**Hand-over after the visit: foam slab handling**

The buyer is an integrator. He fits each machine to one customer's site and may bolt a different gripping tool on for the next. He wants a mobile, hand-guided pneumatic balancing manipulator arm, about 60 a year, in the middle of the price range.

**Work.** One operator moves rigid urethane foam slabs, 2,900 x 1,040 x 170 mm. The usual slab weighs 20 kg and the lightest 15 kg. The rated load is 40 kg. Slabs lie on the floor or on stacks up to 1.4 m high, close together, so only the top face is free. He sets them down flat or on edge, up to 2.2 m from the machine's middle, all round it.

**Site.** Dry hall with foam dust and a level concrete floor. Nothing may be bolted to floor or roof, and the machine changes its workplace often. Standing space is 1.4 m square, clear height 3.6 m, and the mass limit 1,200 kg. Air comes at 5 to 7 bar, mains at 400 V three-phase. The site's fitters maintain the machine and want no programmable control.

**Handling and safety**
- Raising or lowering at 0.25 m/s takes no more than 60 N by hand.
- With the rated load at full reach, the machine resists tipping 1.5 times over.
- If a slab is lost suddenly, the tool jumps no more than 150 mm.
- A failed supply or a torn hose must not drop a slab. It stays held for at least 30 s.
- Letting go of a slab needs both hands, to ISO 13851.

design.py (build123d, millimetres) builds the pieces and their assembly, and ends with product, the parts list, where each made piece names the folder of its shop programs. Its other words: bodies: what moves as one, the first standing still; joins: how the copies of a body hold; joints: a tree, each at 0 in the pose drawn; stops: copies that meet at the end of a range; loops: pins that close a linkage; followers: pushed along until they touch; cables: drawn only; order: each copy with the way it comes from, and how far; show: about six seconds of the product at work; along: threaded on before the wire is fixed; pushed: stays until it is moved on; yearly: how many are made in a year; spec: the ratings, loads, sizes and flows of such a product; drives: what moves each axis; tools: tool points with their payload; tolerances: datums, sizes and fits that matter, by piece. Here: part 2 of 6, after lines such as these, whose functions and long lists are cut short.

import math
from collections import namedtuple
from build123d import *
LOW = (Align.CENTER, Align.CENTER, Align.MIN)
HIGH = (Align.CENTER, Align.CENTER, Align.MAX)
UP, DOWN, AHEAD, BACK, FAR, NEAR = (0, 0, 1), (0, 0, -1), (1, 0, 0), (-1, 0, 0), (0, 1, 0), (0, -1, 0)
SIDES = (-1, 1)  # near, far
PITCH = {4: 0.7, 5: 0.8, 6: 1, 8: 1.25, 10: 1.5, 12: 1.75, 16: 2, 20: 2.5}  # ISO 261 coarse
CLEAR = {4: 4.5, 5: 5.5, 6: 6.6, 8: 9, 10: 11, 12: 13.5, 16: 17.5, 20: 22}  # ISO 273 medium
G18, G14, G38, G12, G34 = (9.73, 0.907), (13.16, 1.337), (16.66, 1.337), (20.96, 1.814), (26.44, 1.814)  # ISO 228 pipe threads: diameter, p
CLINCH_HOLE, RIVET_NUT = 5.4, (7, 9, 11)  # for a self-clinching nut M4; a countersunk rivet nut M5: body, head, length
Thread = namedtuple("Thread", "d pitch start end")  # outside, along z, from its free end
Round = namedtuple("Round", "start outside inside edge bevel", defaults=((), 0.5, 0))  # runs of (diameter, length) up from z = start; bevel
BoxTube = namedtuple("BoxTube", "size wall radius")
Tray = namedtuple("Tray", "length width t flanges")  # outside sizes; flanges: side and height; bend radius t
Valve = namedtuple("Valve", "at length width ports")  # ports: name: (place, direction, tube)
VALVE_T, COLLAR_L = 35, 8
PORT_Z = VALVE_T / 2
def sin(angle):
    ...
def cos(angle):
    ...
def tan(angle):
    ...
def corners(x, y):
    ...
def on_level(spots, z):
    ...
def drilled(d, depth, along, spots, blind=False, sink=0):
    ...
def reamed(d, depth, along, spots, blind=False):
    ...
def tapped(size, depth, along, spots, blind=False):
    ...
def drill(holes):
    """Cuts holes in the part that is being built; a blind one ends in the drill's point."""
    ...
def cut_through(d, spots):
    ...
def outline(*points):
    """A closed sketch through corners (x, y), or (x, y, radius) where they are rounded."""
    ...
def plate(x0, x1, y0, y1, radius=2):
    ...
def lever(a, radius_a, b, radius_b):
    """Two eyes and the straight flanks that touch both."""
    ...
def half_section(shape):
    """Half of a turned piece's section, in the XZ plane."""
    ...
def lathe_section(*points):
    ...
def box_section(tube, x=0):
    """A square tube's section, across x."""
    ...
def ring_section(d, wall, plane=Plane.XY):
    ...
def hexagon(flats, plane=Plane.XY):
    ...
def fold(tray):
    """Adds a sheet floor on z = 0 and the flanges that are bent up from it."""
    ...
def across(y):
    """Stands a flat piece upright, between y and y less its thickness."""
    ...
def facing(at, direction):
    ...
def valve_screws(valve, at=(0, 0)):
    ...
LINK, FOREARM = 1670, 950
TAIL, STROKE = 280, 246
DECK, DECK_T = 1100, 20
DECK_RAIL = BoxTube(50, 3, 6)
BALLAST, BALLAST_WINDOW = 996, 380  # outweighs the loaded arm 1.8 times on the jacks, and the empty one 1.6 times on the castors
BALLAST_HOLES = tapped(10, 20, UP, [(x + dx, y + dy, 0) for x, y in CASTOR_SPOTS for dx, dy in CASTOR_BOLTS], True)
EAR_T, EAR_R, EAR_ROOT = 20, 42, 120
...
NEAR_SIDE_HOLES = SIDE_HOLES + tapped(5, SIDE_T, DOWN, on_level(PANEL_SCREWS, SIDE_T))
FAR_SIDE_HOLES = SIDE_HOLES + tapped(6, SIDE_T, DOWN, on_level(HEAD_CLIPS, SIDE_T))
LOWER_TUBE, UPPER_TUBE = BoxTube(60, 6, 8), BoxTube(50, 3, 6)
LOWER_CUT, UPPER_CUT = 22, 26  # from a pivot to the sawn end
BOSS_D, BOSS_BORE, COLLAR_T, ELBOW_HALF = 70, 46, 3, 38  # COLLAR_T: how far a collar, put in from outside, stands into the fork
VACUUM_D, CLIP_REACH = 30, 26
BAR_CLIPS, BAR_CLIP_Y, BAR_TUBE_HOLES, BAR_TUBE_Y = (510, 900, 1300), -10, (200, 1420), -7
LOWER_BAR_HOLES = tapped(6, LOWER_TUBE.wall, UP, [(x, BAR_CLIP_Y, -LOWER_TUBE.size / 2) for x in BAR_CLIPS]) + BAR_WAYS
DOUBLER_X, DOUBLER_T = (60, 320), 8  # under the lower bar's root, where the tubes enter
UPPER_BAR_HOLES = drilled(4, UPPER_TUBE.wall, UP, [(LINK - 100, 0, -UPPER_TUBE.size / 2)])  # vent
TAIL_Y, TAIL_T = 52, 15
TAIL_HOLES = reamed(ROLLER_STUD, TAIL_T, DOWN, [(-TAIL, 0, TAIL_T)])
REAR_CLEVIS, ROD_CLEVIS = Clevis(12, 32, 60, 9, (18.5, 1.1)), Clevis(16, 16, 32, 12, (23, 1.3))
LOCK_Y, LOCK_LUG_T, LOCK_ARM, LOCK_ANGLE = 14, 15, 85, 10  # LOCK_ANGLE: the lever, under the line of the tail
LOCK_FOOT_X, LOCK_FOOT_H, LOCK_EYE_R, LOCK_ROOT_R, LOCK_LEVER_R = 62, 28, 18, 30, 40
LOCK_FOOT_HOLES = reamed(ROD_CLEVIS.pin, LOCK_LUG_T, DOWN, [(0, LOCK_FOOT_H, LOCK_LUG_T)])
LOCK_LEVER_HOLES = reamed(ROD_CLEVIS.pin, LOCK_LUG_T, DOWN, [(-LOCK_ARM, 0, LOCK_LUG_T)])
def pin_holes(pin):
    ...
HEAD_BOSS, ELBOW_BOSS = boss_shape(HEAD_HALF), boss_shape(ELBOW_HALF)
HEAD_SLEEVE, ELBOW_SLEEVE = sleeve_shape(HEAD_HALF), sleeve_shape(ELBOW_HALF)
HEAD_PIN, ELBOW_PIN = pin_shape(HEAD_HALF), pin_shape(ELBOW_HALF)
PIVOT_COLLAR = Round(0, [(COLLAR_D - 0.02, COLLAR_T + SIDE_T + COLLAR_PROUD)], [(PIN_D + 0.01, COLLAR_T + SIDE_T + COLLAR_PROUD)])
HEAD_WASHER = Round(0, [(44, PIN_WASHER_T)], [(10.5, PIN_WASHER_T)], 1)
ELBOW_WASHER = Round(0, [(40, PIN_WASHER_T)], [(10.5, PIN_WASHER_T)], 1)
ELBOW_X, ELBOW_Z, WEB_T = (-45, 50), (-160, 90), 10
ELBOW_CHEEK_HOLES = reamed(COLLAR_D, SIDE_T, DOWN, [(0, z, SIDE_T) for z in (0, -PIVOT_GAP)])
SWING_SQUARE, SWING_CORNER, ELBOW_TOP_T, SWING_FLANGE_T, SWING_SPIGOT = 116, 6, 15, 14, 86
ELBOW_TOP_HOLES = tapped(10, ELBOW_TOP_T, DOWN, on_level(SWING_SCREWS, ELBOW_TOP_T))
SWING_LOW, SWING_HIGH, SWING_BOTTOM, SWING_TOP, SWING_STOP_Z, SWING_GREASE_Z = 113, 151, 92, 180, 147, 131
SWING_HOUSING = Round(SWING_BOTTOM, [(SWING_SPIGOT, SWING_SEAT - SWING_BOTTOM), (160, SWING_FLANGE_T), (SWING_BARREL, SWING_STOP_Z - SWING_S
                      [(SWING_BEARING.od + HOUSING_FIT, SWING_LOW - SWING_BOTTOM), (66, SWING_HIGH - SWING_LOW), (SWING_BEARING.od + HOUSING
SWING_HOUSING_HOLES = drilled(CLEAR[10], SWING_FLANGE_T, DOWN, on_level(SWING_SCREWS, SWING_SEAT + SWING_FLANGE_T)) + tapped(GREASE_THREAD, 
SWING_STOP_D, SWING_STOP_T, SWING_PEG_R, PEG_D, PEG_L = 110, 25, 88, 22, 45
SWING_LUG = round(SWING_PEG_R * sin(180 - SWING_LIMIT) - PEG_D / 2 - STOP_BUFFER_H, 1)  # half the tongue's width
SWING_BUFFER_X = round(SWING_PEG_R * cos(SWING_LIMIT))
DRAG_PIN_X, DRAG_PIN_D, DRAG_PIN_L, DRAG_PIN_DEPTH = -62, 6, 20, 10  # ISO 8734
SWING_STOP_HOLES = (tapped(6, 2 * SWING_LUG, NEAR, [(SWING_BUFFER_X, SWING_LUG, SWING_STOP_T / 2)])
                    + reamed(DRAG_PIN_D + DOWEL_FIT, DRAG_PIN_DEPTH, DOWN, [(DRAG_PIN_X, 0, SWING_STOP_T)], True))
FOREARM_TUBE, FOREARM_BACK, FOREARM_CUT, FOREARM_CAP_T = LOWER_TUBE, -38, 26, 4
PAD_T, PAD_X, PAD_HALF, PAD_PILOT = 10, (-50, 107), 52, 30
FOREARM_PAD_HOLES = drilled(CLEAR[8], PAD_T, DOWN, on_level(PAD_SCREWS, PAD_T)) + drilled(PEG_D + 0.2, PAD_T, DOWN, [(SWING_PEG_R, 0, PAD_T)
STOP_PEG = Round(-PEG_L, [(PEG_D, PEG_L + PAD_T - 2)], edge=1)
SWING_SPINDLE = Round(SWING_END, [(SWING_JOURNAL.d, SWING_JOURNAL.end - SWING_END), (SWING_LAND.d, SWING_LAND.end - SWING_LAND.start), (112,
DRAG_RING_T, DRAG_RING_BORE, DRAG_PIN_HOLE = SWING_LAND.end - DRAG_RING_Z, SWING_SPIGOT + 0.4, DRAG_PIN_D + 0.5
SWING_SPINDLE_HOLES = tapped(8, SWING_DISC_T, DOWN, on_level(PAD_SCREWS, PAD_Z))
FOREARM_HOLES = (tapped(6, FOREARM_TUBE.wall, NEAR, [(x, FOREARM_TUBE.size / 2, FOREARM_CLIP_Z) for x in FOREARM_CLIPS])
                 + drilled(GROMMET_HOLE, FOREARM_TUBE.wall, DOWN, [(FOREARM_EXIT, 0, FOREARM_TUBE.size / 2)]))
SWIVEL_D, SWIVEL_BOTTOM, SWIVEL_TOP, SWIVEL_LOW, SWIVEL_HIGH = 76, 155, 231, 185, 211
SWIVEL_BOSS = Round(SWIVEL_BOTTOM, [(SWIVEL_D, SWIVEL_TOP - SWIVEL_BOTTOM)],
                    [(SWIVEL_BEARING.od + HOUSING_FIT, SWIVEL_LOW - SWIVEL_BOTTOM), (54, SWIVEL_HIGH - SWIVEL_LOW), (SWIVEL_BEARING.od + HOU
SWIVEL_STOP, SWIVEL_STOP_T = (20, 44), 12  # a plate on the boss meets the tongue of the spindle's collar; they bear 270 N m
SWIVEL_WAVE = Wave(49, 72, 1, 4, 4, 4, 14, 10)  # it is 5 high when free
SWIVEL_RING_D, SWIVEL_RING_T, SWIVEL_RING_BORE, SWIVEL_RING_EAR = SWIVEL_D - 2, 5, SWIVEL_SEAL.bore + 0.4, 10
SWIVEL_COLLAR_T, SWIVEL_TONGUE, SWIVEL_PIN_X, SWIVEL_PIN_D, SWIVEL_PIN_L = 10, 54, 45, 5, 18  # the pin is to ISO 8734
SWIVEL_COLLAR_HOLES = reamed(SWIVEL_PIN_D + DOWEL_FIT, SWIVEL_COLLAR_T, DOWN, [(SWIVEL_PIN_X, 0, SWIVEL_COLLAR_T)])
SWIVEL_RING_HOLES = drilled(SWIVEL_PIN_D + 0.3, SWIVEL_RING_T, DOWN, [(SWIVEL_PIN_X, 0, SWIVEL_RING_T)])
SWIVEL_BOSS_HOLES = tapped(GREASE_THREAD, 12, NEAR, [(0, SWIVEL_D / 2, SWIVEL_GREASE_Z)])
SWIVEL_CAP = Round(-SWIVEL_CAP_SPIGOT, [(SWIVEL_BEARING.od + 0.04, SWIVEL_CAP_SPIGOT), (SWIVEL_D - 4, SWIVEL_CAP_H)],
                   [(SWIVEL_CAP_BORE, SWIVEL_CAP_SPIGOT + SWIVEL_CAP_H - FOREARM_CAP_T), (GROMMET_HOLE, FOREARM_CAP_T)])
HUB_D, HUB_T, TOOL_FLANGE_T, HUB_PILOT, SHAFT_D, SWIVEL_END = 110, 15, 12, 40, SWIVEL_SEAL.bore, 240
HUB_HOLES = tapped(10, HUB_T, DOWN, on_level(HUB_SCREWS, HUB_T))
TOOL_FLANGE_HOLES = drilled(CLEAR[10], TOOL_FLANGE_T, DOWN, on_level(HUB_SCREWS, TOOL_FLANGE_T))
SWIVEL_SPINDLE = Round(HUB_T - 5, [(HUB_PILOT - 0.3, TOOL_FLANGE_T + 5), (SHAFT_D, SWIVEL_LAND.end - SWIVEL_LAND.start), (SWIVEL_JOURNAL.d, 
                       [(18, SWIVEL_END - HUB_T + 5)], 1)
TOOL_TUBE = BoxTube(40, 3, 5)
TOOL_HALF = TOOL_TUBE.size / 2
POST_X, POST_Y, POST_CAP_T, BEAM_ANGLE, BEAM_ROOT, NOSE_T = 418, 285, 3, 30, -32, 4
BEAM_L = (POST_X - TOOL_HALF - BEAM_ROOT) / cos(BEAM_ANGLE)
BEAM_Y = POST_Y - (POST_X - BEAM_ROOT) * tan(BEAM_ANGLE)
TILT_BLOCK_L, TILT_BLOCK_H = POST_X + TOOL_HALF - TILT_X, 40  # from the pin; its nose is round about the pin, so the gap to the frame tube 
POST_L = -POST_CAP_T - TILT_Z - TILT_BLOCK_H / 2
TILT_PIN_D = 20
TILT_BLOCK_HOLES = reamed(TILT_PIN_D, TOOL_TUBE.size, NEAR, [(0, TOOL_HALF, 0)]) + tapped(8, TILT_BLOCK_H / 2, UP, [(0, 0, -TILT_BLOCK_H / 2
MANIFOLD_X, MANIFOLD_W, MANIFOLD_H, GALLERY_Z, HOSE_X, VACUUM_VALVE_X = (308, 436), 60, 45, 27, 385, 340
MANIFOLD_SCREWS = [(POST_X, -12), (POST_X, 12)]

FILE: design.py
TEST_PORTS = tapped(G18, 10, FAR, [(x, -MANIFOLD_W / 2, GALLERY_Z) for x in (VACUUM_VALVE_X, HOSE_X)], True)  # plugged
MANIFOLD_HOLES = (drilled(14, HOSE_X - MANIFOLD_X[0], AHEAD, [(MANIFOLD_X[0], 0, GALLERY_Z)], True) + tapped(G38, 11.5, AHEAD, [(MANIFOLD_X[0], 0, GALLERY_Z)], True)
                  + tapped(G12, 14, DOWN, [(HOSE_X, 0, MANIFOLD_H)], True) + tapped(G12, 20, UP, [(VACUUM_VALVE_X, 0, 0)], True)
                  + TEST_PORTS + drilled(5, MANIFOLD_W / 2 - 4, FAR, [port.at for port in TEST_PORTS], True) + drilled(CLEAR[5], MANIFOLD_H, DOWN, on_level(MANIFOLD_SCREWS, MANIFOLD_H)))
CROSS_BEAM_HOLES = drilled(RIVET_NUT[0], TOOL_TUBE.wall, DOWN, [(y, 0, TOOL_HALF) for _, y in MANIFOLD_SCREWS], sink=RIVET_NUT[1])
TILT_VALVE = Valve((375, 0), 80, 24, {"down": ((-10, 0, VALVE_T), UP, 8), "up": ((10, 0, VALVE_T), UP, 8), "near down": ((-10, 12, PORT_Z), FAR, 8), "near up": ((10, 12, PORT_Z), FAR, 8),
                                      "feed": ((40, 0, 26), AHEAD, 6), "raise": ((40, -6, 14), AHEAD, 4), "lower": ((40, 6, 14), AHEAD, 4)})
FAR_BEAM_HOLES = drilled(RIVET_NUT[0], TOOL_TUBE.wall, UP, on_level(valve_screws(TILT_VALVE, TILT_VALVE.at), -TOOL_HALF), sink=RIVET_NUT[1])
VACUUM_VALVE = Valve(None, 50, 50, {**{f"pad {k + 1}": ((x, y, -68), (0, math.copysign(1, y), 0), 8) for k, (x, y) in enumerate([(11, -25), (-11, -25), (11, 25), (-11, 25)])},
                                    "pilot": ((25, 10, -68), AHEAD, 4), "reserve": ((25, -10, -68), AHEAD, 8)})
CHECK_L = 36  # the non-return valve between manifold and vacuum valve
# the tool's own reserve of vacuum, 3 l, lies behind the slab on a bar between the posts
RESERVE_D, RESERVE_L, RESERVE_FOOT_T, RESERVE_SCREWS = 110, 350, 4, [(-190, 0), (190, 0)]
RESERVE_X, RESERVE_Z, RESERVE_BAR_W, RESERVE_BAR_T = 403, -400, 30, 6
RESERVE_BAR_HOLES = tapped(6, RESERVE_BAR_T, DOWN, on_level(RESERVE_SCREWS, 0))

# tilt cylinders: ISO 15552, 50 x 250, with its rear clevis MP2 and a rod clevis to ISO 8140
LUG_Y, LUG_EYE, CRANK_EYE = 277.5, (321, -211), (-150, 106)  # CRANK_EYE: from the tilt axis
LUG_THICK, CRANK_T = 25, 15  # the rear clevis floats on its lug, so the cylinder lines up with the crank
LUG_FOOT = (10, -152, -72)  # thickness, bottom, top
TILT_STROKE, TILT_CLOSED, TILT_CAPS, TILT_CAP_L, TILT_BORE, TILT_ROD = 250, 486, (27, 383), 29, 50, 20
TILT_PORTS = {"down": (0, 32.5, TILT_CAPS[0] + TILT_CAP_L / 2), "up": (0, 32.5, TILT_CAPS[1] - TILT_CAP_L / 2)}  # G1/4
TILT_PORT_DEPTH = 10
# each port carries a pilot-operated check valve with a throttle, which the air to the cylinder's other port opens
PORT_CHECK_W, PORT_CHECK_H = 22, 28
PORT_CHECK_PORTS = {"in": ((0, 0, PORT_CHECK_H), UP, 8), "tap": ((PORT_CHECK_W / 2, 5, 18), AHEAD, 4), "pilot": ((PORT_CHECK_W / 2, -5, 18), AHEAD, 4)}
LUG_HOLES = reamed(REAR_CLEVIS.pin, LUG_THICK, DOWN, [(*LUG_EYE, LUG_THICK)])
CRANK_HOLES = reamed(ROD_CLEVIS.pin, CRANK_T, DOWN, [(*CRANK_EYE, CRANK_T)])

# handles
HANDLE_D, HANDLE_WALL, HANDLE_BEND, HANDLE_SLOPE = 27, 2, 55, 54
HANDLE_START, HANDLE_KNEE, HANDLE_Z, GRIP_Z, GRIP_END = POST_X + TOOL_HALF, 560, -495, -1052, 1070
HANDLE_HEEL = HANDLE_KNEE + (HANDLE_Z - GRIP_Z) / tan(HANDLE_SLOPE)
HANDLE_TUBE_XS, HANDLE_WAY = (490, 1015), 16  # where the buttons' tubes leave, and where they enter through a grommet
HANDLE_HOLES = drilled(HANDLE_WAY, HANDLE_D / 2, DOWN, [(HANDLE_TUBE_XS[0], 0, HANDLE_Z + HANDLE_D / 2)]) + drilled(HANDLE_WAY, HANDLE_D / 2, UP, [(HANDLE_TUBE_XS[1], 0, GRIP_Z - HANDLE_D / 2)])
BRACE_D, BRACE_Z, BRACE_CUT, CROSS_BAR_X, CROSS_BAR_CUT = 22, -668, 7, GRIP_END - 16, 9  # the hands hold the cross bar, between the button plates
BRACE_MEETS = HANDLE_KNEE + (HANDLE_Z - BRACE_Z) / tan(HANDLE_SLOPE) - HANDLE_START
BUTTON_PLATE, BUTTON_T, BUTTON_Y, BUTTON_HOLE, BUTTON_PITCH = (50, 110), 3, 205, 22.5, 36
BUTTON_SPOTS = [(-BUTTON_PLATE[0] / 2, k * BUTTON_PITCH) for k in (-1, 0, 1)]  # the two that release are the inner ones, 338 apart, to ISO 13851
CONTROL_X, CONTROL_H, CONTROL_SCREWS, CONTROL_SCREW_Z = 512, 100, (-230, 230), 14
CONTROL_COVER = Tray(100, 610, COVER_T, dict.fromkeys(("-x", "+x", "-y", "+y"), CONTROL_H - 0.5))
CONTROL_TRAY = Tray(CONTROL_COVER.length - 2 * COVER_T, CONTROL_COVER.width - 6, 2, {"-x": 24, "+x": 24})
CONTROL_WAYS, KNOB_HOLE = [(-22, 215), (22, 215), (0, -32)], 30.5  # grommets for the tubes from the arm, from the tool's own valves and from the pads
GAUGE_AT = (-45, 68)  # along the box, and over its floor; it faces the operator


def logic_valve(y, pitch=11, **tubes):
    """A valve that lies across the control tray, with its ports in a row on top."""
    return Valve((0, y), 76, 24, {name: ((pitch * (k - (len(tubes) - 1) / 2), 0, VALVE_T), UP, tube) for k, (name, tube) in enumerate(tubes.items())})


# in the control box
TOOL_DISTRIBUTOR = logic_valve(150, 12, air=8, stop=4, memory=4, tilt=6)
RUN_DISTRIBUTOR = logic_valve(105, head=4, stop=4, buttons=4)
WARNING_VALVE = logic_valve(60, gauge=4, sense=4, feed=4)
VACUUM_SWITCH = Valve((0, -105), 76, 44, logic_valve(0, feed=4, out=4, gauge=4, warning=4).ports | {f"pad {k + 1}": ((15 * (k - 1.5), 22, 24), FAR, 4) for k in range(4)})
GRIP_MEMORY = logic_valve(-155, feed=4, gripped=4, release=4, grip=4, released=4)
TWO_HAND_BLOCK = logic_valve(-205, near=4, out=4, far=4)
LOGIC_VALVES = (TOOL_DISTRIBUTOR, RUN_DISTRIBUTOR, WARNING_VALVE, VACUUM_SWITCH, GRIP_MEMORY, TWO_HAND_BLOCK)
LOGIC_SCREWS = [spot for valve in LOGIC_VALVES for spot in valve_screws(valve, valve.at)]
GAUGE_CUT = drilled(13.5, COVER_T, AHEAD, [(-CONTROL_COVER.length / 2, GAUGE_AT[0], CONTROL_H - GAUGE_AT[1])])
CONTROL_TRAY_HOLES = [hole for side in SIDES for hole in drilled(CLINCH_HOLE, CONTROL_TRAY.t, (-side, 0, 0), [(side * CONTROL_TRAY.length / 2, y, CONTROL_SCREW_Z) for y in CONTROL_SCREWS])]
CONTROL_COVER_CUTS = [hole for side in SIDES for hole in drilled(CLEAR[4], COVER_T, (-side, 0, 0), [(side * CONTROL_COVER.length / 2, y, CONTROL_H - CONTROL_SCREW_Z) for y in CONTROL_SCREWS])]

# ------------------------------------------------------------------ pad frame; from the tilt axis

FRAME_TUBE, FRAME_X, FRAME_IN, UPRIGHT_L = BoxTube(35, 2.5, 5), -63, 335, 1000  # the frame passes tilt blocks, posts and handles with a finger's 25, to ISO 13854
FRAME_HALF = FRAME_TUBE.size / 2
FRAME_TUBE_HOLES = drilled(4, FRAME_TUBE.wall, UP, [(0, 0, -FRAME_HALF)])  # vent
PIVOT_PLATE_T, PIVOT_PLATE_REACH, PIVOT_PLATE_H = 10, 38, 175
TILT_BEARING, TILT_BEARING_T, TILT_BOLTS = 74, 20, corners(26, 26)
BUSH_OD, BUSH_L, BUSH_FLANGE, BUSH_FLANGE_T, BUSH_LEAD = 23, 21.5, 30, 1.5, 1.2  # flanged plain bush 20 x 23 x 21.5 to ISO 3547
PIVOT_PLATE_HOLES = tapped(8, PIVOT_PLATE_T, DOWN, on_level(TILT_BOLTS, PIVOT_PLATE_T))
TILT_BEARING_HOLES = reamed(BUSH_OD, TILT_BEARING_T, DOWN, [(0, 0, TILT_BEARING_T)]) + drilled(CLEAR[8], TILT_BEARING_T, DOWN, on_level(TILT_BOLTS, TILT_BEARING_T))
TILT_SET = 3  # each pin is drawn out of its block until its collar meets the bush, which takes up the weldments' scatter
TILT_COLLAR = FRAME_IN + PIVOT_PLATE_T - BUSH_FLANGE_T - 0.2 - POST_Y - TOOL_HALF - TILT_SET
TILT_PIN = Round(-TOOL_TUBE.size + 1, [(TILT_PIN_D - 0.02, TOOL_TUBE.size - 1 + TILT_SET), (BUSH_FLANGE, TILT_COLLAR), (TILT_PIN_D - 0.05, TILT_BEARING_T + 2)], edge=1)
STRAP_Z, STRAP_W, STRAP_T, PAD_TUBE = 238, 4.8, 1.3, 8  # cable ties hold the pads' tubes to the uprights
SENSE_TUBE, SENSE_BESIDE = 4, 5.7  # each pad's sensing tube lies beside its suction tube
SLEEVE_TUBE, SLEEVE_L, SLEEVE_SCREWS, HOLDER_Z = BoxTube(42, 3, 5), 55, (-16, 16), 365
SLEEVE_PLAY = (SLEEVE_TUBE.size - 2 * SLEEVE_TUBE.wall - FRAME_TUBE.size) / 2
WELD_NUT = (10, 5)  # DIN 928, M6: square, height
SLEEVE_HOLES = drilled(CLEAR[6], SLEEVE_TUBE.wall, FAR, [(x, -SLEEVE_TUBE.size / 2, 0) for x in SLEEVE_SCREWS])
HOLDER_L, STEM_D, STEM_GRIP, PAD_STUD = 50, 20, 25, 16
HOLDER_BOSS = Round(0, [(28, HOLDER_L)], edge=1)
HOLDER_HOLES = tapped(STEM_D, STEM_GRIP + 7, DOWN, [(0, 0, HOLDER_L)], True)
PAD_FACE, PAD_D, LIP_W, LIP_T, DISC_T, PAD_HUB, PAD_PORT_R = 365, 200, 20, 15, 10, 22, 55
LIP_SQUEEZE, SENSE_PORT_Y = 5, 26  # LIP_SQUEEZE: under vacuum
HOLDER_X = FRAME_X - SLEEVE_TUBE.size / 2
PAD_MOUNT_D, PAD_MOUNT_L, PAD_MOUNT_OUT = 36, 70, 30  # each pad stands on a sprung ball mount, drawn as the slab pulls it out
STEM_L = PAD_FACE + LIP_SQUEEZE - LIP_T - DISC_T - PAD_HUB + HOLDER_X - HOLDER_L + STEM_GRIP - PAD_MOUNT_L - PAD_MOUNT_OUT
PAD_STEM = Round(0, [(STEM_D, STEM_L), (PAD_STUD, 15)], edge=1)
STEM_THREADS = [Thread(STEM_D, PITCH[STEM_D], 0, 50), Thread(PAD_STUD, PITCH[PAD_STUD], STEM_L + 15, STEM_L + 3)]
PAD_PLATE = Round(0, [(40, PAD_HUB), (PAD_D, DISC_T)], edge=1)
PAD_PLATE_HOLES = tapped(PAD_STUD, 18, UP, [(0, 0, 0)], True) + tapped(G14, DISC_T, UP, [(PAD_PORT_R, 0, PAD_HUB)]) + tapped(G18, DISC_T, UP, [(PAD_PORT_R, SENSE_PORT_Y, PAD_HUB)])
SLAB, SLAB_Z = (170, 2900, 1040), -22


# ================================================================== made pieces: deck and column

def make_deck_plate():
    with BuildPart() as deck:
        extrude(plate(-DECK / 2, DECK / 2, -DECK / 2, DECK / 2, 5), DECK_T, dir=UP)
        cut_through(DRAIN, [(0, 0)])
        drill(DECK_HOLES)
    return deck.part


def make_deck_rail():
    with BuildPart() as rail:
        extrude(box_section(DECK_RAIL), DECK / 2, both=True)
        for side in SIDES:  # mitres
            split(bisect_by=Plane((side * (DECK - DECK_RAIL.size) / 2, 0, 0), z_dir=(side, 1, 0)), keep=Keep.BOTTOM)
        drill(DECK_RAIL_WAYS)
    return rail.part


def make_ballast():
    with BuildPart() as ballast:
        with BuildSketch():
            RectangleRounded(BALLAST, BALLAST, 8)
            RectangleRounded(BALLAST_WINDOW, BALLAST_WINDOW, 40, mode=Mode.SUBTRACT)
        extrude(amount=DECK_RAIL.size)
        drill(BALLAST_HOLES)
    return ballast.part


def make_jack_ear():
    with BuildPart() as ear:
        with BuildSketch():
            Circle(EAR_R)
            Rectangle(EAR_ROOT, 2 * EAR_R, align=(Align.MAX, Align.CENTER))
        extrude(amount=EAR_T)
        drill(EAR_HOLES)
    return ear.part


def make_push_handle():
    with BuildPart() as hoop:
        with BuildLine(Plane.XZ) as path:
            FilletPolyline((-HOOP_SPAN / 2, 0), (-HOOP_SPAN / 2, HOOP_H), (HOOP_SPAN / 2, HOOP_H), (HOOP_SPAN / 2, 0), radius=HOOP_BEND)
        sweep(ring_section(HOOP_D, HOOP_WALL, Plane((-HOOP_SPAN / 2, 0, 0))), path.line)
    return hoop.part


def make_handle_foot():
    with BuildPart() as foot:
        extrude(plate(-25, 25, -50, 50, 8), HOOP_FOOT_T, dir=UP)
        cut_through(CLEAR[8], HOOP_SCREWS + [(0, 0)])  # the middle hole vents the tube
    return foot.part


def make_column_foot():
    half, short = FOOT / 2, FOOT / 2 - FOOT_CORNER
    with BuildPart() as foot:
        extrude(outline((-short, -half), (short, -half), (half, -short), (half, short), (short, half), (-short, half), (-half, short), (-half, -short)), FOOT_T, dir=UP)
        cut_through(DRAIN, [(0, 0)])
        cut_through(CLEAR[16], FOOT_BOLTS)
    return foot.part


def make_column_pipe():
    with BuildPart() as pipe:
        extrude(ring_section(PIPE_D, PIPE_WALL), PIPE_L)
        drill(PIPE_HOLES)
    return pipe.part


def make_column_rib():
    root, snipe = PIPE_D / 2, 12
    with BuildPart() as rib:
        extrude(outline((root + snipe, 0), (RIB_REACH, 0), (RIB_REACH, 15), (root + 8, RIB_H), (root, RIB_H), (root, snipe)), RIB_T, dir=UP)
    return rib.part


def make_column_flange():
    with BuildPart() as flange:
        revolve(half_section(COLUMN_FLANGE), Axis.Z)
        drill(COLUMN_FLANGE_HOLES)
    return flange.part


def make_regulator_bracket():
    with BuildPart() as bracket:
        with BuildSketch():
            add(plate(-FILTER_R - 32, 0, -32, 32, 10))
            Circle(PIPE_D / 2, mode=Mode.SUBTRACT)
        extrude(amount=BRACKET_T)
        cut_through(FILTER_NECK + 0.5, [(-FILTER_R, 0)])
    return bracket.part


# ================================================================== made pieces: slew unit

def make_slew_housing():
    with BuildPart() as housing:
        revolve(half_section(SLEW_HOUSING), Axis.Z)
        drill(SLEW_HOUSING_HOLES)
    return housing.part


def make_housing_flange():
    with BuildPart() as flange:
        revolve(half_section(COLUMN_FLANGE), Axis.Z)
        drill(HOUSING_FLANGE_HOLES)
    return flange.part


def make_slew_stop_ring():
    pin_r = math.hypot(*RING_PINS[0])
    notch = RING_PLAY + math.degrees(math.asin(RING_PIN_D / 2 / pin_r))
    root, tip = (Vector(-r, SLEW_LUG_T / 2 + STOP_BUFFER_H).rotate(Axis.Z, RING_PLAY) for r in (pin_r, RING_TAB_R))  # a flank, where a buffer's face meets it
    with BuildPart() as ring:
        with BuildSketch():
            Circle(RING_D / 2)
            add(outline((root.X, -root.Y), (tip.X, -tip.Y, 2), (tip.X, tip.Y, 2), (root.X, root.Y)))
            Circle(HOUSING_NECK / 2 + 0.3, mode=Mode.SUBTRACT)
            for side in SIDES:
                with BuildLine():  # a notch in which a pin of the housing ends the lost motion
                    arc = CenterArc((0, 0), pin_r + RING_PIN_D / 2 + 0.8, side * 90 - notch, 2 * notch)
                    Polyline(arc @ 1, (0, 0), arc @ 0)
                make_face(mode=Mode.SUBTRACT)
        extrude(amount=RING_T)
    return ring.part


def make_slew_spindle():
    length, width, _ = KEY
    with BuildPart() as spindle:
        revolve(half_section(SLEW_SPINDLE), Axis.Z)
        extrude(ring_section(STUB_D + 2, (STUB_D + 2 - CIRCLIP_D) / 2, Plane.XY.offset(CIRCLIP_Z)), CIRCLIP_SLOT, mode=Mode.SUBTRACT)
        with BuildSketch(Plane((STUB_D / 2 - KEY_DEPTH, 0, KEY_Z), x_dir=UP, z_dir=AHEAD)):
            SlotOverall(length, width)
        extrude(amount=KEY_DEPTH, mode=Mode.SUBTRACT)
    return spindle.part


def make_seal_carrier():
    return turned(SEAL_CARRIER, CARRIER_HOLES)


def make_slew_flange():
    with BuildPart() as flange:
        revolve(half_section(SLEW_FLANGE), Axis.Z)
        drill(SLEW_FLANGE_HOLES)
    return flange.part


def make_slew_stop_lug():
    (inner, outer), hub = SLEW_LUG_X, HOUSING_D / 2
    with BuildPart() as lug:
        extrude(outline((hub + 3, 0), (hub, -3), (hub, -HUB_H), (inner, -HUB_H), (inner, -SLEW_LUG_L, 3), (outer, -SLEW_LUG_L, 3), (outer, 0)), SLEW_LUG_T, dir=UP)
        drill(SLEW_LUG_HOLES)
    return lug.part


# ================================================================== made pieces: head

def side_outline():
    return outline(*[(x, z, radius) for (x, z), radius in zip(SIDE, SIDE_RADII)])


def make_near_side_plate():
    with BuildPart() as side:
        extrude(side_outline(), SIDE_T, dir=UP)
        cut_through(FEED_D, [FEED_AT])
        drill(NEAR_SIDE_HOLES)
    return side.part


def make_far_side_plate():
    with BuildPart() as side:
        extrude(side_outline(), SIDE_T, dir=UP)
        drill(FAR_SIDE_HOLES)
    return side.part


def make_side_rib():
    with BuildPart() as rib:
        extrude(plate(*SIDE_RIB_X, *SIDE_RIB_Z, 3), SIDE_RIB_T, dir=UP)
    return rib.part


def make_lock_foot():
    with BuildPart() as foot:
        extrude(lever((0, -LOCK_FOOT_H), LOCK_ROOT_R, (0, LOCK_FOOT_H), LOCK_EYE_R), LOCK_LUG_T, dir=UP)
        split(bisect_by=Plane.XZ, keep=Keep.BOTTOM)
        drill(LOCK_FOOT_HOLES)
    return foot.part


def make_head_floor():
    with BuildPart() as floor:
        with Locations((sum(FLOOR_X) / 2, 0, 0)):
            Box(FLOOR_X[1] - FLOOR_X[0], 2 * HEAD_HALF, FLOOR_T, align=LOW)
        cut_through(SLEW_PILOT, [(0, 0)])
        drill(FLOOR_HOLES)
    return floor.part


def make_head_spacer():
    with BuildPart() as spacer:
        revolve(half_section(HEAD_SPACER), Axis.Z)
        drill(SPACER_HOLES)
    return spacer.part


def make_guide_rail():
    with BuildPart() as rail:
        Box(RAIL_L, RAIL_W, RAIL_T, align=(Align.MIN, Align.CENTER, Align.CENTER))
        drill(RAIL_HOLES)
    return rail.part


def cover_path(off):
    """The corners of the head cover, so far out from the side plates' edges."""
    normals = [along_edge(k, 0)[1] for k in range(4)]
    first, last = along_edge(0, COVER_START)[0] + normals[0] * off, along_edge(3, COVER_END)[0] + normals[3] * off
    bends = [Vector(*SIDE[k + 1]) + (a + b) * (off / (1 + a.dot(b))) for k, (a, b) in enumerate(zip(normals, normals[1:]))]
    return [(first.X, first.Y), *[(bend.X, bend.Y, SIDE_R + off) for bend in bends], (last.X, last.Y)]

def make_head_cover():
    width, height = COVER_NOTCH
    with BuildPart() as cover:
        extrude(outline(*cover_path(0), *cover_path(COVER_T)[::-1]), HEAD_OUT, dir=UP, both=True)
        with Locations((SIDE[0][0], SIDE[0][1] + COVER_START, 0)):  # passes the cylinder's port
            Box(4 * COVER_T, 2 * height, width, mode=Mode.SUBTRACT)
        for hole in COVER_EDGE_HOLES:
            with Locations(*[facing((*hole.at[:2], side * (HEAD_HALF + SIDE_T / 2)), hole.along) for side in SIDES]):
                Cylinder(CLEAR[4] / 2, 4 * COVER_T, mode=Mode.SUBTRACT)
    return cover.part


def make_chin_cover():
    with BuildPart() as cover:
        extrude(plate(*CHIN_SPAN, -HEAD_OUT, HEAD_OUT), COVER_T, dir=UP)
        cut_through(CLEAR[4], [(x, side * (HEAD_HALF + SIDE_T / 2)) for x in CHIN_SCREWS for side in SIDES])
    return cover.part


def on_panel(spots):
    return [(x - BOX_AT[0], z - BOX_AT[1]) for x, z in spots]


def make_valve_panel():
    with BuildPart() as panel:
        fold(VALVE_PANEL)
        cut_through(CLEAR[5], on_panel(PANEL_SCREWS))
        cut_through(22, on_panel(CYLINDER_SCREWS))
        cut_through(FEED_D, on_panel([FEED_AT]))
        for corner in PANEL_FACETS:
            extrude(Plane.XZ.offset(VALVE_PANEL.width / 2) * outline(*corner), VALVE_PANEL.t, dir=FAR, mode=Mode.SUBTRACT)
        drill(PANEL_HOLES + PANEL_CUTS)
    return panel.part


def louvre_hood(z):
    """A louvre's hood over the sheet face at z: highest along its cut edge, and falling to the other three."""
    length, width, height = LOUVRE
    with BuildPart() as hood:
        extrude(Plane.YZ * outline((-width / 2, z), (width / 2, z), (-width / 2, z + height)), length / 2, both=True)
        for side in SIDES:
            split(bisect_by=Plane((side * length / 2, 0, z), z_dir=(side, 0, 1)), keep=Keep.BOTTOM)
    return hood.part


def box_path(off):
    """The corners of the valve cover, so far in from its outside; its bends have a radius of one thickness."""
    points = [Vector(*corner) for corner in BOX_PATH]
    normals = [Vector(0, 0, 1).cross(b - a).normalized() for a, b in zip(points, points[1:])]
    moved = [at + (a + b) * (off / (1 + a.dot(b))) for at, a, b in zip(points, normals[:1] + normals, normals + normals[-1:])]
    return [(moved[0].X, moved[0].Y), *[(bend.X, bend.Y, 2 * COVER_T - off) for bend in moved[1:-1]], (moved[-1].X, moved[-1].Y)]


def make_valve_cover():
    louvres = [Plane((-BOX_L / 2, y, BOX_DEPTH - LOUVRE_OUT), x_dir=DOWN, z_dir=BACK).location for y in LOUVRE_YS]
    with BuildPart() as cover:
        extrude(Plane.XZ * outline(*box_path(0), *box_path(COVER_T)[::-1]), VALVE_PANEL.width / 2, both=True)
        drill(COVER_CUTS)
        with Locations(*louvres):
            add(louvre_hood(0))
            add(louvre_hood(-COVER_T), mode=Mode.SUBTRACT)
    return cover.part


def make_valve_lid():
    with BuildPart() as lid:
        extrude(outline(*box_path(0)[:-1], (BOX_L / 2, BOX_DEPTH - BOX_PLAY)), COVER_T, dir=UP)
        drill(LID_CUTS)
    return lid.part


# ================================================================== made pieces: lift cylinder and carriage

def make_top_cap():
    width, depth = SEAL_GROOVE
    with BuildPart() as cap:
        extrude(plate(-CAP / 2, CAP / 2, -CAP / 2, CAP / 2, CAP_CORNER), TOP_CAP_T, dir=UP)
        Cylinder(CAP_SPIGOT_D / 2 + width, depth, align=LOW, mode=Mode.SUBTRACT)
        with Locations((0, 0, depth)):
            Cylinder(CAP_SPIGOT_D / 2, CAP_SPIGOT + depth, align=HIGH)
        cut_through(ROD_D + 1, [(0, 0)])
        with Locations((0, 0, TOP_CAP_T)):
            Cylinder(GLAND_BORE / 2, GLAND_DEPTH, align=HIGH, mode=Mode.SUBTRACT)
        drill(TOP_CAP_HOLES)
    return cap.part


def make_bottom_cap():
    with BuildPart() as cap:
        extrude(plate(-CAP / 2, CAP / 2, -CAP / 2, CAP / 2, CAP_CORNER), BOTTOM_CAP_T, dir=DOWN)
        Cylinder(CAP_SPIGOT_D / 2, CAP_SPIGOT, align=LOW)
        drill(BOTTOM_CAP_HOLES)
    return cap.part


def make_barrel():
    with BuildPart() as barrel:
        revolve(half_section(BARREL), Axis.Z)
    return barrel.part


def make_piston():
    with BuildPart() as piston:
        revolve(half_section(PISTON), Axis.Z)
        for d, z, width in PISTON_GROOVES:
            extrude(ring_section(BORE, (BORE - d) / 2, Plane.XY.offset(z)), width, mode=Mode.SUBTRACT)
    return piston.part


def make_piston_rod():
    with BuildPart() as rod:
        revolve(half_section(PISTON_ROD), Axis.Z)
    return rod.part


def make_rod_gland():
    with BuildPart() as gland:
        revolve(half_section(GLAND), Axis.Z)
        drill(GLAND_HOLES)
    return gland.part


def make_tie_rod():
    with BuildPart() as rod:
        revolve(half_section(TIE_ROD), Axis.Z)
    return rod.part


def cheek_outline(slot):
    """The carriage's cheek, with a slot so wide for a tail roller; its back is cut down to pass under the head's spacer."""
    (back, front), (low, high), shoulder = CHEEK_X, CHEEK_Z, BAR_TOP + 5
    with BuildSketch() as sketch:
        add(outline((back, low, 8), (GUIDE_X + 30, low, 20), (front, -50, 8), (front, 50, 8), (GUIDE_X + 25, high, 20), (GUIDE_X - 30, high, 20), (BAR_X + 25, shoulder, 20), (back, shoulder, 8)))
        with Locations((front, 0)):
            SlotCenterToCenter(2 * (front - SLOT_END), slot, mode=Mode.SUBTRACT)
        mouth, throat = TRACK / 2 + SLOT_MOUTH, TRACK / 2 - SLOT_MOUTH
        add(outline((front, -mouth), (front, mouth), (front - 2 * SLOT_MOUTH, throat), (front - 2 * SLOT_MOUTH, -throat)), mode=Mode.SUBTRACT)  # leads the roller in
    return sketch.sketch


def make_carriage_cheek():
    with BuildPart() as cheek:
        extrude(cheek_outline(TRACK), CHEEK_T, dir=UP)
        drill(CHEEK_HOLES)
    return cheek.part


def make_rod_block():
    with BuildPart() as block:
        Box(BLOCK_W, 2 * CHEEK_Y, BLOCK_H)
        drill(BLOCK_HOLES)
    return block.part


def make_buffer_bar():
    with BuildPart() as bar:
        Box(BAR_W, 2 * CHEEK_Y, BAR_H)
        drill(BAR_HOLES)
    return bar.part


# ================================================================== made pieces: parallelogram

def link_tube(tube, cut):
    """A bar of the parallelogram, coped to the bosses at both ends."""
    extrude(box_section(tube, cut), LINK - 2 * cut)
    with Locations(across(0), Pos(LINK, 0, 0) * across(0)):
        Cylinder(BOSS_D / 2, tube.size, mode=Mode.SUBTRACT)


def make_lower_bar():
    with BuildPart() as bar:
        link_tube(LOWER_TUBE, LOWER_CUT)
        drill(LOWER_BAR_HOLES)
    return bar.part


def make_upper_bar():
    with BuildPart() as bar:
        link_tube(UPPER_TUBE, UPPER_CUT)
        drill(UPPER_BAR_HOLES)
    return bar.part


def make_bar_doubler():
    half = LOWER_TUBE.size / 2
    with BuildPart() as doubler:
        extrude(plate(*DOUBLER_X, -half, half, 10), DOUBLER_T, dir=UP)
        cut_through(GROMMET_HOLE + 7, [(BAR_TUBE_HOLES[0], BAR_TUBE_Y)])
    return doubler.part


def make_tail_plate():
    with BuildPart() as tail:
        extrude(lever((0, 0), 55, (-TAIL, 0), 26), TAIL_T, dir=UP)
        cut_through(BOSS_D + 0.3, [(0, 0)])
        drill(TAIL_HOLES)
    return tail.part


def make_lock_lever():
    with BuildPart() as arm:
        extrude(lever((0, 0), LOCK_LEVER_R, (-LOCK_ARM, 0), LOCK_EYE_R), LOCK_LUG_T, dir=UP)
        split(bisect_by=Plane.YZ, keep=Keep.BOTTOM)
        cut_through(BOSS_D, [(0, 0)])  # it clasps the boss's back half
        drill(LOCK_LEVER_HOLES)
    return arm.part


def turned(shape, holes=()):
    with BuildPart() as piece:
        revolve(half_section(shape), Axis.Z)
        drill(holes)
    return piece.part


def make_head_boss():
    return turned(HEAD_BOSS)


def make_elbow_boss():
    return turned(ELBOW_BOSS)


def make_head_sleeve():
    return turned(HEAD_SLEEVE)


def make_elbow_sleeve():
    return turned(ELBOW_SLEEVE)


def make_head_pin():
    return turned(HEAD_PIN, pin_holes(HEAD_PIN))


def make_elbow_pin():
    return turned(ELBOW_PIN, pin_holes(ELBOW_PIN))


def make_pivot_collar():
    return turned(PIVOT_COLLAR)


def make_head_pin_washer():
    return turned(HEAD_WASHER)


def make_elbow_pin_washer():
    return turned(ELBOW_WASHER)


# ================================================================== made pieces: elbow and forearm

def make_elbow_cheek():
    (back, front), (low, high) = ELBOW_X, ELBOW_Z
    with BuildPart() as cheek:
        extrude(outline((back, low, 6), (front, low, 6), (front, high), (back, high)), SIDE_T, dir=UP)
        drill(ELBOW_CHEEK_HOLES)
    return cheek.part


def make_elbow_web():
    with BuildPart() as web:
        Box(2 * ELBOW_HALF, ELBOW_Z[1] - ELBOW_Z[0] - 8, WEB_T, align=(Align.CENTER, Align.MAX, Align.MIN))
    return web.part


def make_elbow_top():
    half = SWING_SQUARE / 2
    with BuildPart() as top:
        extrude(plate(-half, half, -half, half, SWING_CORNER), ELBOW_TOP_T, dir=UP)
        cut_through(SWING_SPIGOT + 0.3, [(0, 0)])
        drill(ELBOW_TOP_HOLES)
    return top.part


def make_swing_housing():
    half = SWING_SQUARE / 2
    with BuildPart() as housing:
        revolve(half_section(SWING_HOUSING), Axis.Z)
        extrude(plate(-half, half, -half, half, SWING_CORNER), SWING_TOP, dir=UP, mode=Mode.INTERSECT)
        drill(SWING_HOUSING_HOLES)
    return housing.part


def make_swing_stop():
    neck, tip = SWING_BUFFER_X + STOP_BUFFER_D / 2 + 1, SWING_BUFFER_X - STOP_BUFFER_D / 2 - 1
    with BuildPart() as stop:
        with BuildSketch():
            Circle(SWING_STOP_D / 2)
            add(outline((-45, 24), (neck + 2, SWING_LUG, 5), (tip, SWING_LUG, 3), (tip, -SWING_LUG, 3), (neck + 2, -SWING_LUG, 5), (-45, -24)))
        extrude(amount=SWING_STOP_T)
        cut_through(SWING_SPIGOT + 0.3, [(0, 0)])
        drill(SWING_STOP_HOLES)
    return stop.part


def make_drag_ring():
    with BuildPart() as ring:
        extrude(lever((0, 0), SWING_STOP_D / 2, (DRAG_PIN_X, 0), 9), DRAG_RING_T, dir=UP)
        cut_through(DRAG_RING_BORE, [(0, 0)])
        cut_through(DRAG_PIN_HOLE, [(DRAG_PIN_X, 0)])
    return ring.part


def make_stop_peg():
    return turned(STOP_PEG)


def make_swing_spindle():
    return turned(SWING_SPINDLE, SWING_SPINDLE_HOLES)


def make_forearm_pad():
    back, front = PAD_X
    with BuildPart() as pad:
        extrude(outline((back, -PAD_HALF, 12), (45, -PAD_HALF, 20), (front, -22, 8), (front, 22, 8), (45, PAD_HALF, 20), (back, PAD_HALF, 12)), PAD_T, dir=UP)
        cut_through(PAD_PILOT, [(0, 0)])
        drill(FOREARM_PAD_HOLES)
    return pad.part


def make_forearm_tube():
    with BuildPart() as tube:
        extrude(box_section(FOREARM_TUBE, FOREARM_BACK), FOREARM - FOREARM_CUT - FOREARM_BACK)
        cut_through(SWIVEL_D, [(FOREARM, 0)])
        drill(FOREARM_HOLES)
    return tube.part


def make_forearm_cap():
    half = FOREARM_TUBE.size / 2 - 1
    with BuildPart() as cap:
        extrude(plate(-half, half, -half, half, FOREARM_TUBE.radius - 1), FOREARM_CAP_T, dir=UP)
        cut_through(GROMMET_HOLE, [(0, 0)])
    return cap.part


def make_swivel_boss():
    return turned(SWIVEL_BOSS, SWIVEL_BOSS_HOLES)


def make_swivel_stop():
    reach, height = SWIVEL_STOP
    with BuildPart() as stop:
        extrude(outline((0, 0), (reach, 0, 3), (reach, height, 3), (0, height)), SWIVEL_STOP_T, dir=UP)
    return stop.part


def make_swivel_cap():
    return turned(SWIVEL_CAP)


# ================================================================== made pieces: tool frame

def make_swivel_spindle():
    return turned(SWIVEL_SPINDLE)


def make_swivel_collar():
    with BuildPart() as collar:
        with BuildSketch():
            Circle(SWIVEL_WAVE.d / 2)
            add(plate(0, SWIVEL_TONGUE, -SWIVEL_STOP_T / 2, SWIVEL_STOP_T / 2, 3))
        extrude(amount=SWIVEL_COLLAR_T)
        cut_through(SHAFT_D + 0.3, [(0, 0)])
        drill(SWIVEL_COLLAR_HOLES)
    return collar.part


def make_swivel_drag_ring():
    with BuildPart() as ring:
        with BuildSketch() as sketch:
            Circle(SWIVEL_RING_D / 2)
            with Locations((SWIVEL_PIN_X / 2, 0)):
                SlotCenterToCenter(SWIVEL_PIN_X, SWIVEL_RING_EAR)  # the ear lies over the collar's tongue
            fillet(sketch.vertices().filter_by_position(Axis.X, SWIVEL_RING_D / 4, SWIVEL_RING_D / 2), 3)
        extrude(amount=SWIVEL_RING_T)
        cut_through(SWIVEL_RING_BORE, [(0, 0)])
        drill(SWIVEL_RING_HOLES)
    return ring.part


def make_tool_flange():
    with BuildPart() as flange:
        extrude(ring_section(HUB_D, (HUB_D - HUB_PILOT) / 2), TOOL_FLANGE_T)
        drill(TOOL_FLANGE_HOLES)
    return flange.part


def make_tool_hub():
    with BuildPart() as hub:
        extrude(ring_section(HUB_D, (HUB_D - HUB_PILOT) / 2), HUB_T)
        drill(HUB_HOLES)
    return hub.part


def beam_tube(side):
    """A leg of the tool's V, with both ends cut square to the tool."""
    extrude(box_section(TOOL_TUBE, -TOOL_TUBE.size), BEAM_L + 2 * TOOL_TUBE.size)
    for x, keep in ((0, Keep.TOP), (BEAM_L, Keep.BOTTOM)):
        split(bisect_by=Plane((x, 0, 0), z_dir=(cos(BEAM_ANGLE), -side * sin(BEAM_ANGLE), 0)), keep=keep)


def make_near_beam():
    with BuildPart() as beam:
        beam_tube(-1)
    return beam.part


def make_far_beam():
    with BuildPart() as beam:
        beam_tube(1)
        drill(FAR_BEAM_HOLES)
    return beam.part


def make_nose_plate():
    half = round(BEAM_Y + TOOL_HALF / cos(BEAM_ANGLE)) - 1
    with BuildPart() as nose:
        extrude(plate(-half, half, 1 - TOOL_HALF, TOOL_HALF - 1, TOOL_TUBE.radius - 1), NOSE_T, dir=UP)
    return nose.part


def make_cross_beam():
    with BuildPart() as beam:
        extrude(box_section(TOOL_TUBE), POST_Y - TOOL_HALF, both=True)
        drill(CROSS_BEAM_HOLES)
    return beam.part


def make_post():
    with BuildPart() as post:
        extrude(box_section(TOOL_TUBE), POST_L)
    return post.part


def make_post_cap():
    with BuildPart() as cap:
        extrude(plate(-TOOL_HALF, TOOL_HALF, -TOOL_HALF, TOOL_HALF, TOOL_TUBE.radius), POST_CAP_T, dir=UP)
        cut_through(4, [(0, 0)])  # vents the post
    return cap.part


def make_tilt_block():
    with BuildPart() as block:
        with BuildSketch(Plane.XZ):
            Circle(TILT_BLOCK_H / 2)
            Rectangle(TILT_BLOCK_L, TILT_BLOCK_H, align=(Align.MIN, Align.CENTER))
        extrude(amount=TOOL_HALF, both=True)
        drill(TILT_BLOCK_HOLES)
    return block.part


def make_reserve_bar():
    with BuildPart() as bar:
        Box(2 * (POST_Y - TOOL_HALF), RESERVE_BAR_W, RESERVE_BAR_T, align=HIGH)
        drill(RESERVE_BAR_HOLES)
    return bar.part


def make_cylinder_lug():
    face, (foot, low, high) = POST_X - TOOL_HALF, LUG_FOOT
    with BuildPart() as lug:
        with BuildSketch():
            add(lever(LUG_EYE, 13, (face + 30, -60), 16))
            add(plate(face - foot, face + foot, low, high))
        extrude(amount=LUG_THICK)
        split(bisect_by=Plane.YZ.offset(face), keep=Keep.BOTTOM)
        drill(LUG_HOLES)
    return lug.part


def make_tilt_pin():
    return turned(TILT_PIN)


def make_handle():
    with BuildPart() as handle:
        with BuildLine(Plane.XZ) as path:
            FilletPolyline((HANDLE_START, HANDLE_Z), (HANDLE_KNEE, HANDLE_Z), (HANDLE_HEEL, GRIP_Z), (GRIP_END, GRIP_Z), radius=HANDLE_BEND)
        sweep(ring_section(HANDLE_D, HANDLE_WALL, Plane((HANDLE_START, 0, HANDLE_Z), z_dir=AHEAD)), path.line)
        drill(HANDLE_HOLES)
    return handle.part


def make_handle_brace():
    slope = (cos(HANDLE_SLOPE), 0, -sin(HANDLE_SLOPE))
    with BuildPart() as brace:
        extrude(ring_section(BRACE_D, HANDLE_WALL, Plane.YZ), BRACE_MEETS - BRACE_CUT)
        with Locations(facing((BRACE_MEETS, 0, 0), slope)):
            Cylinder(HANDLE_D / 2, 100, mode=Mode.SUBTRACT)
    return brace.part


def make_cross_bar():
    with BuildPart() as bar:
        extrude(ring_section(BRACE_D, HANDLE_WALL, Plane.YZ), POST_Y - CROSS_BAR_CUT, both=True)
        cut_through(HANDLE_D, [(side * POST_Y, 0) for side in SIDES])
    return bar.part


def make_button_plate():
    reach, width = BUTTON_PLATE
    with BuildPart() as panel:
        extrude(outline((0, -width / 2), (0, width / 2), (-reach, width / 2, 10), (-reach, -width / 2, 10)), BUTTON_T, dir=UP)
        cut_through(BUTTON_HOLE, BUTTON_SPOTS)
    return panel.part


def make_control_tray():
    with BuildPart() as tray:
        fold(CONTROL_TRAY)
        cut_through(GROMMET_HOLE, CONTROL_WAYS)
        cut_through(HANDLE_WAY + 2, [(HANDLE_TUBE_XS[0] - CONTROL_X, side * POST_Y) for side in SIDES])
        cut_through(CLEAR[5], LOGIC_SCREWS)
        drill(CONTROL_TRAY_HOLES)
    return tray.part


def make_control_cover():
    with BuildPart() as cover:
        fold(CONTROL_COVER)
        cut_through(KNOB_HOLE, [(0, 0)])
        drill(CONTROL_COVER_CUTS + GAUGE_CUT)
    return cover.part


def make_manifold():
    with BuildPart() as manifold:
        with Locations((sum(MANIFOLD_X) / 2, 0, 0)):
            Box(MANIFOLD_X[1] - MANIFOLD_X[0], MANIFOLD_W, MANIFOLD_H, align=LOW)
        drill(MANIFOLD_HOLES)
    return manifold.part

# ================================================================== made pieces: pad frame

def make_upright():
    with BuildPart() as upright:
        extrude(box_section(FRAME_TUBE), UPRIGHT_L / 2, both=True)
    return upright.part


def make_frame_tube():
    with BuildPart() as tube:
        extrude(box_section(FRAME_TUBE), FRAME_IN, both=True)
        drill(FRAME_TUBE_HOLES)
    return tube.part


def make_pivot_plate():
    root, reach, high = FRAME_X + FRAME_HALF, PIVOT_PLATE_REACH, PIVOT_PLATE_H
    with BuildPart() as lug:
        extrude(outline((root, -high), (root + 6, -high), (reach, -reach - 2, 10), (reach, reach + 2, 10), (root + 6, high), (root, high)), PIVOT_PLATE_T, dir=UP)
        cut_through(BUSH_FLANGE + 2, [(0, 0)])
        drill(PIVOT_PLATE_HOLES)
    return lug.part


def make_tilt_bearing():
    half = TILT_BEARING / 2
    with BuildPart() as block:
        extrude(plate(-half, half, -half, half, 5), TILT_BEARING_T, dir=UP)
        drill(TILT_BEARING_HOLES)
    return block.part


def make_crank():
    (x, z), eye, face = CRANK_EYE, 16, FRAME_X - FRAME_HALF
    with BuildPart() as crank:
        with BuildSketch():
            add(outline((x - eye, z), (x - eye, 30, 40), (face - 25, -FRAME_HALF, 30), (face, -FRAME_HALF), (face, FRAME_HALF), (FRAME_X + 10, FRAME_HALF), (FRAME_X + 10, FRAME_HALF + 8), (x + eye, 60, 15), (x + eye, z)))
            with Locations(CRANK_EYE):
                Circle(eye)
        extrude(amount=CRANK_T)
        drill(CRANK_HOLES)
    return crank.part


def make_holder_sleeve():
    with BuildPart() as sleeve:
        extrude(box_section(SLEEVE_TUBE), SLEEVE_L / 2, both=True)
        drill(SLEEVE_HOLES)
    return sleeve.part


def make_holder_boss():
    return turned(HOLDER_BOSS, HOLDER_HOLES)


def make_pad_stem():
    return turned(PAD_STEM)


def make_pad_plate():
    return turned(PAD_PLATE, PAD_PLATE_HOLES)


def make_pad_lip():
    with BuildPart() as lip:
        extrude(ring_section(PAD_D - 2, LIP_W), LIP_T)
    return lip.part


# ================================================================== bought pieces: fasteners

HEXAGON = {5: (8, 3.5), 6: (10, 4), 8: (13, 5.3), 10: (16, 6.4), 12: (18, 7.5), 16: (24, 10), 20: (30, 12.5)}  # across flats, head
SOCKET = {4: (7, 3), 5: (8.5, 4), 6: (10, 5), 8: (13, 6), 10: (16, 8), 12: (18, 10)}  # head, key


def shank(d, length):
    return lathe_section((0, 0), (0, -length), (d / 2 - 0.6, -length), (d / 2, 0.6 - length), (d / 2, 0))


def crowned(flats, height):
    """Takes the corners off a hexagon, at both faces."""
    bevel = 0.06 * flats
    return lathe_section((0, 0), (flats / 2, 0), (0.58 * flats, bevel), (0.58 * flats, height - bevel), (flats / 2, height), (0, height))


def make_hex_bolt(d, length):
    flats, head = HEXAGON[d]
    with BuildPart() as bolt:
        extrude(hexagon(flats), head)
        revolve(crowned(flats - 0.1, head), Axis.Z, mode=Mode.INTERSECT)
        revolve(shank(d, length), Axis.Z)
    return bolt.part


def make_cap_screw(d, length):
    head, key = SOCKET[d]
    with BuildPart() as screw:
        Cylinder(head / 2, d, align=LOW)
        chamfer(screw.edges().sort_by(Axis.Z)[-1], d / 10)
        extrude(hexagon(key, Plane.XY.offset(d)), -0.55 * d, mode=Mode.SUBTRACT)
        revolve(shank(d, length), Axis.Z)
    return screw.part


def make_button_screw(d, length):
    with BuildPart() as screw:
        revolve(lathe_section((0, 0), (0.95 * d, 0), (0.95 * d, 0.08 * d), (0.86 * d, 0.22 * d), (0.39 * d, 0.55 * d), (0, 0.55 * d)), Axis.Z)
        extrude(hexagon(0.62 * d, Plane.XY.offset(0.55 * d)), -0.33 * d, mode=Mode.SUBTRACT)
        revolve(shank(d, length), Axis.Z)
    return screw.part


def make_countersunk_screw(d, length):
    with BuildPart() as screw:
        Cone(d / 2, 1.12 * d, 0.62 * d, align=HIGH)
        revolve(shank(d, length), Axis.Z)
        extrude(hexagon(0.62 * d), -0.45 * d, mode=Mode.SUBTRACT)
    return screw.part


def make_set_screw(d, length):
    with BuildPart() as screw:
        revolve(shank(d, length), Axis.Z)
        extrude(hexagon(d / 2), -0.45 * d, mode=Mode.SUBTRACT)
    return screw.part


def make_nut(d, height, flats=None):
    flats = flats or HEXAGON[d][0]
    with BuildPart() as nut:
        extrude(hexagon(flats), height)
        if height > flats / 5:
            revolve(crowned(flats - 0.1, height), Axis.Z, mode=Mode.INTERSECT)
        cut_through(d, [(0, 0)])
    return nut.part


def make_washer(bore, d, thickness):
    with BuildPart() as washer:
        extrude(ring_section(d, (d - bore) / 2), thickness)
    return washer.part


def make_dowel(d, length):
    return turned(Round(0, [(d, length)], edge=d / 10))


def make_clevis_pin(clevis):
    return turned(Round(-3, [(clevis.pin + 6, 3), (clevis.pin - 0.05, clevis.width + 0.3), (clevis.groove, clevis.clip[1] + 0.05), (clevis.pin - 0.05, 4)], edge=0.2))


def make_e_clip(clevis):
    d, thickness = clevis.clip
    with BuildPart() as clip:
        extrude(ring_section(d, (d - clevis.groove) / 2), thickness)
        Box(30, 0.875 * clevis.groove, 4, align=(Align.MIN, Align.CENTER, Align.CENTER), mode=Mode.SUBTRACT)
    return clip.part


def make_circlip():
    inner, width, lug, gap = CIRCLIP_D / 2, 4.7, 6.7, 5.6
    with BuildPart() as clip:
        with BuildSketch():
            with Locations((0, 0.2 * width)):
                Circle(inner + 0.8 * width)  # it thins toward its lugs
            Rectangle(gap + 10, inner + lug, align=(Align.CENTER, Align.MAX))
            Circle(inner + lug, mode=Mode.INTERSECT)
            Circle(inner, mode=Mode.SUBTRACT)
            Rectangle(gap, inner + 2 * lug, align=(Align.CENTER, Align.MAX), mode=Mode.SUBTRACT)
            with Locations(*[(side * (gap + 5) / 2, -inner - lug / 2) for side in SIDES]):
                Circle(1.25, mode=Mode.SUBTRACT)  # for the pliers
        extrude(amount=CIRCLIP_T)
    return clip.part


def make_key():
    length, width, height = KEY
    with BuildPart() as key:
        with BuildSketch():
            SlotOverall(length, width)
        extrude(amount=height)
    return key.part


def make_wave_washer(size):
    bore, d, t, height, waves, crest, trough, r = size
    half = d * tan(180 / waves)
    top = [(-half, t), (-trough, t, r), (-crest, height, r + t), (crest, height, r + t), (trough, t, r), (half, t)]
    under = [(half, 0), (trough, 0, r + t), (crest, height - t, r), (-crest, height - t, r), (-trough, 0, r + t), (-half, 0)]
    with BuildPart(mode=Mode.PRIVATE) as wave:
        extrude(Plane.YZ * outline(*top, *under), d, dir=AHEAD)
        extrude(outline((0, 0), (d, -half), (d, half)), height, dir=UP, mode=Mode.INTERSECT)
    with BuildPart() as washer:
        with PolarLocations(0, waves):
            add(wave.part)
        extrude(ring_section(d, (d - bore) / 2), height, mode=Mode.INTERSECT)
    return washer.part


def make_cable_tie():
    """Drawn tight round an upright and the tubes that lie on its +x face."""
    def loop(off):
        with BuildSketch(mode=Mode.PRIVATE) as sketch:
            half, radius = FRAME_HALF + off, FRAME_TUBE.radius + off
            RectangleRounded(2 * half, 2 * half, radius)
            for side in SIDES:
                add(lever((FRAME_HALF - FRAME_TUBE.radius, side * (FRAME_HALF - FRAME_TUBE.radius)), radius, (FRAME_HALF + PAD_TUBE / 2, 0), PAD_TUBE / 2 + off))
        return sketch.sketch

    with BuildPart() as tie:
        extrude(loop(STRAP_T), STRAP_W / 2, both=True)
        extrude(loop(0), STRAP_W, both=True, mode=Mode.SUBTRACT)
        with Locations((-FRAME_HALF, 0, 0)):
            Box(5.6, 8, 7.9, align=(Align.MAX, Align.CENTER, Align.CENTER))  # head
    return tie.part


def make_nylon_nut(d, height, overall):
    flats = HEXAGON[d][0]
    with BuildPart() as nut:
        extrude(hexagon(flats), height)
        revolve(crowned(flats - 0.1, height), Axis.Z, mode=Mode.INTERSECT)
        with Locations((0, 0, height)):
            Cone(0.47 * flats, 0.4 * flats, overall - height, align=LOW)  # the nylon ring's collar
        cut_through(d, [(0, 0)])
    return nut.part


def make_clinch_nut():
    return turned(Round(-0.9, [(CLINCH_HOLE, 0.9), (7.9, 2)], [(4, 2.9)], 0))


def make_rivet_nut():
    body, head, length = RIVET_NUT
    with BuildPart() as nut:
        revolve(lathe_section((2.8, 0), (head / 2, 0), (body / 2, (body - head) / 2), (body / 2, -length), (2.5, -length), (2.5, -4), (2.8, -4)), Axis.Z)
    return nut.part


def make_weld_nut():
    with BuildPart() as nut:
        Box(WELD_NUT[0], WELD_NUT[0], WELD_NUT[1], align=LOW)
        cut_through(6, [(0, 0)])
    return nut.part


EARTH_LUG_END = (15, 0, 2)


def make_earth_lug():
    with BuildPart() as lug:
        with BuildSketch():
            Circle(6)
            Rectangle(11, 3.4, align=(Align.MIN, Align.CENTER))
            Circle(3.2, mode=Mode.SUBTRACT)
        extrude(amount=EARTH_LUG_T)
        extrude(ring_section(4, EARTH_LUG_T, Plane(EARTH_LUG_END, z_dir=BACK)), 4.8)
    return lug.part


def make_lock_nut(bore, size):
    d, height = size
    with BuildPart() as nut:
        revolve(half_section(Round(0, [(d, height)], [(bore, height)], 0.5)), Axis.Z)
        with PolarLocations(d / 2, 4):
            Box(5, 6, 3 * height, mode=Mode.SUBTRACT)
    return nut.part


def make_hose_clip():
    band, width, radius = 1.5, 15, VACUUM_D / 2
    with BuildPart() as clip:
        with Locations(Pos(0, CLIP_REACH, radius + band) * Rot(0, 90, 0)):
            Cylinder(radius + band, width)
        with Locations((0, (CLIP_REACH - 8) / 2, 0)):
            Box(width, CLIP_REACH + 8, 2 * band, align=LOW)
        with Locations(Pos(0, CLIP_REACH, radius + band) * Rot(0, 90, 0)):
            Cylinder(radius, width, mode=Mode.SUBTRACT)
        cut_through(CLEAR[6], [(0, 0)])
    return clip.part
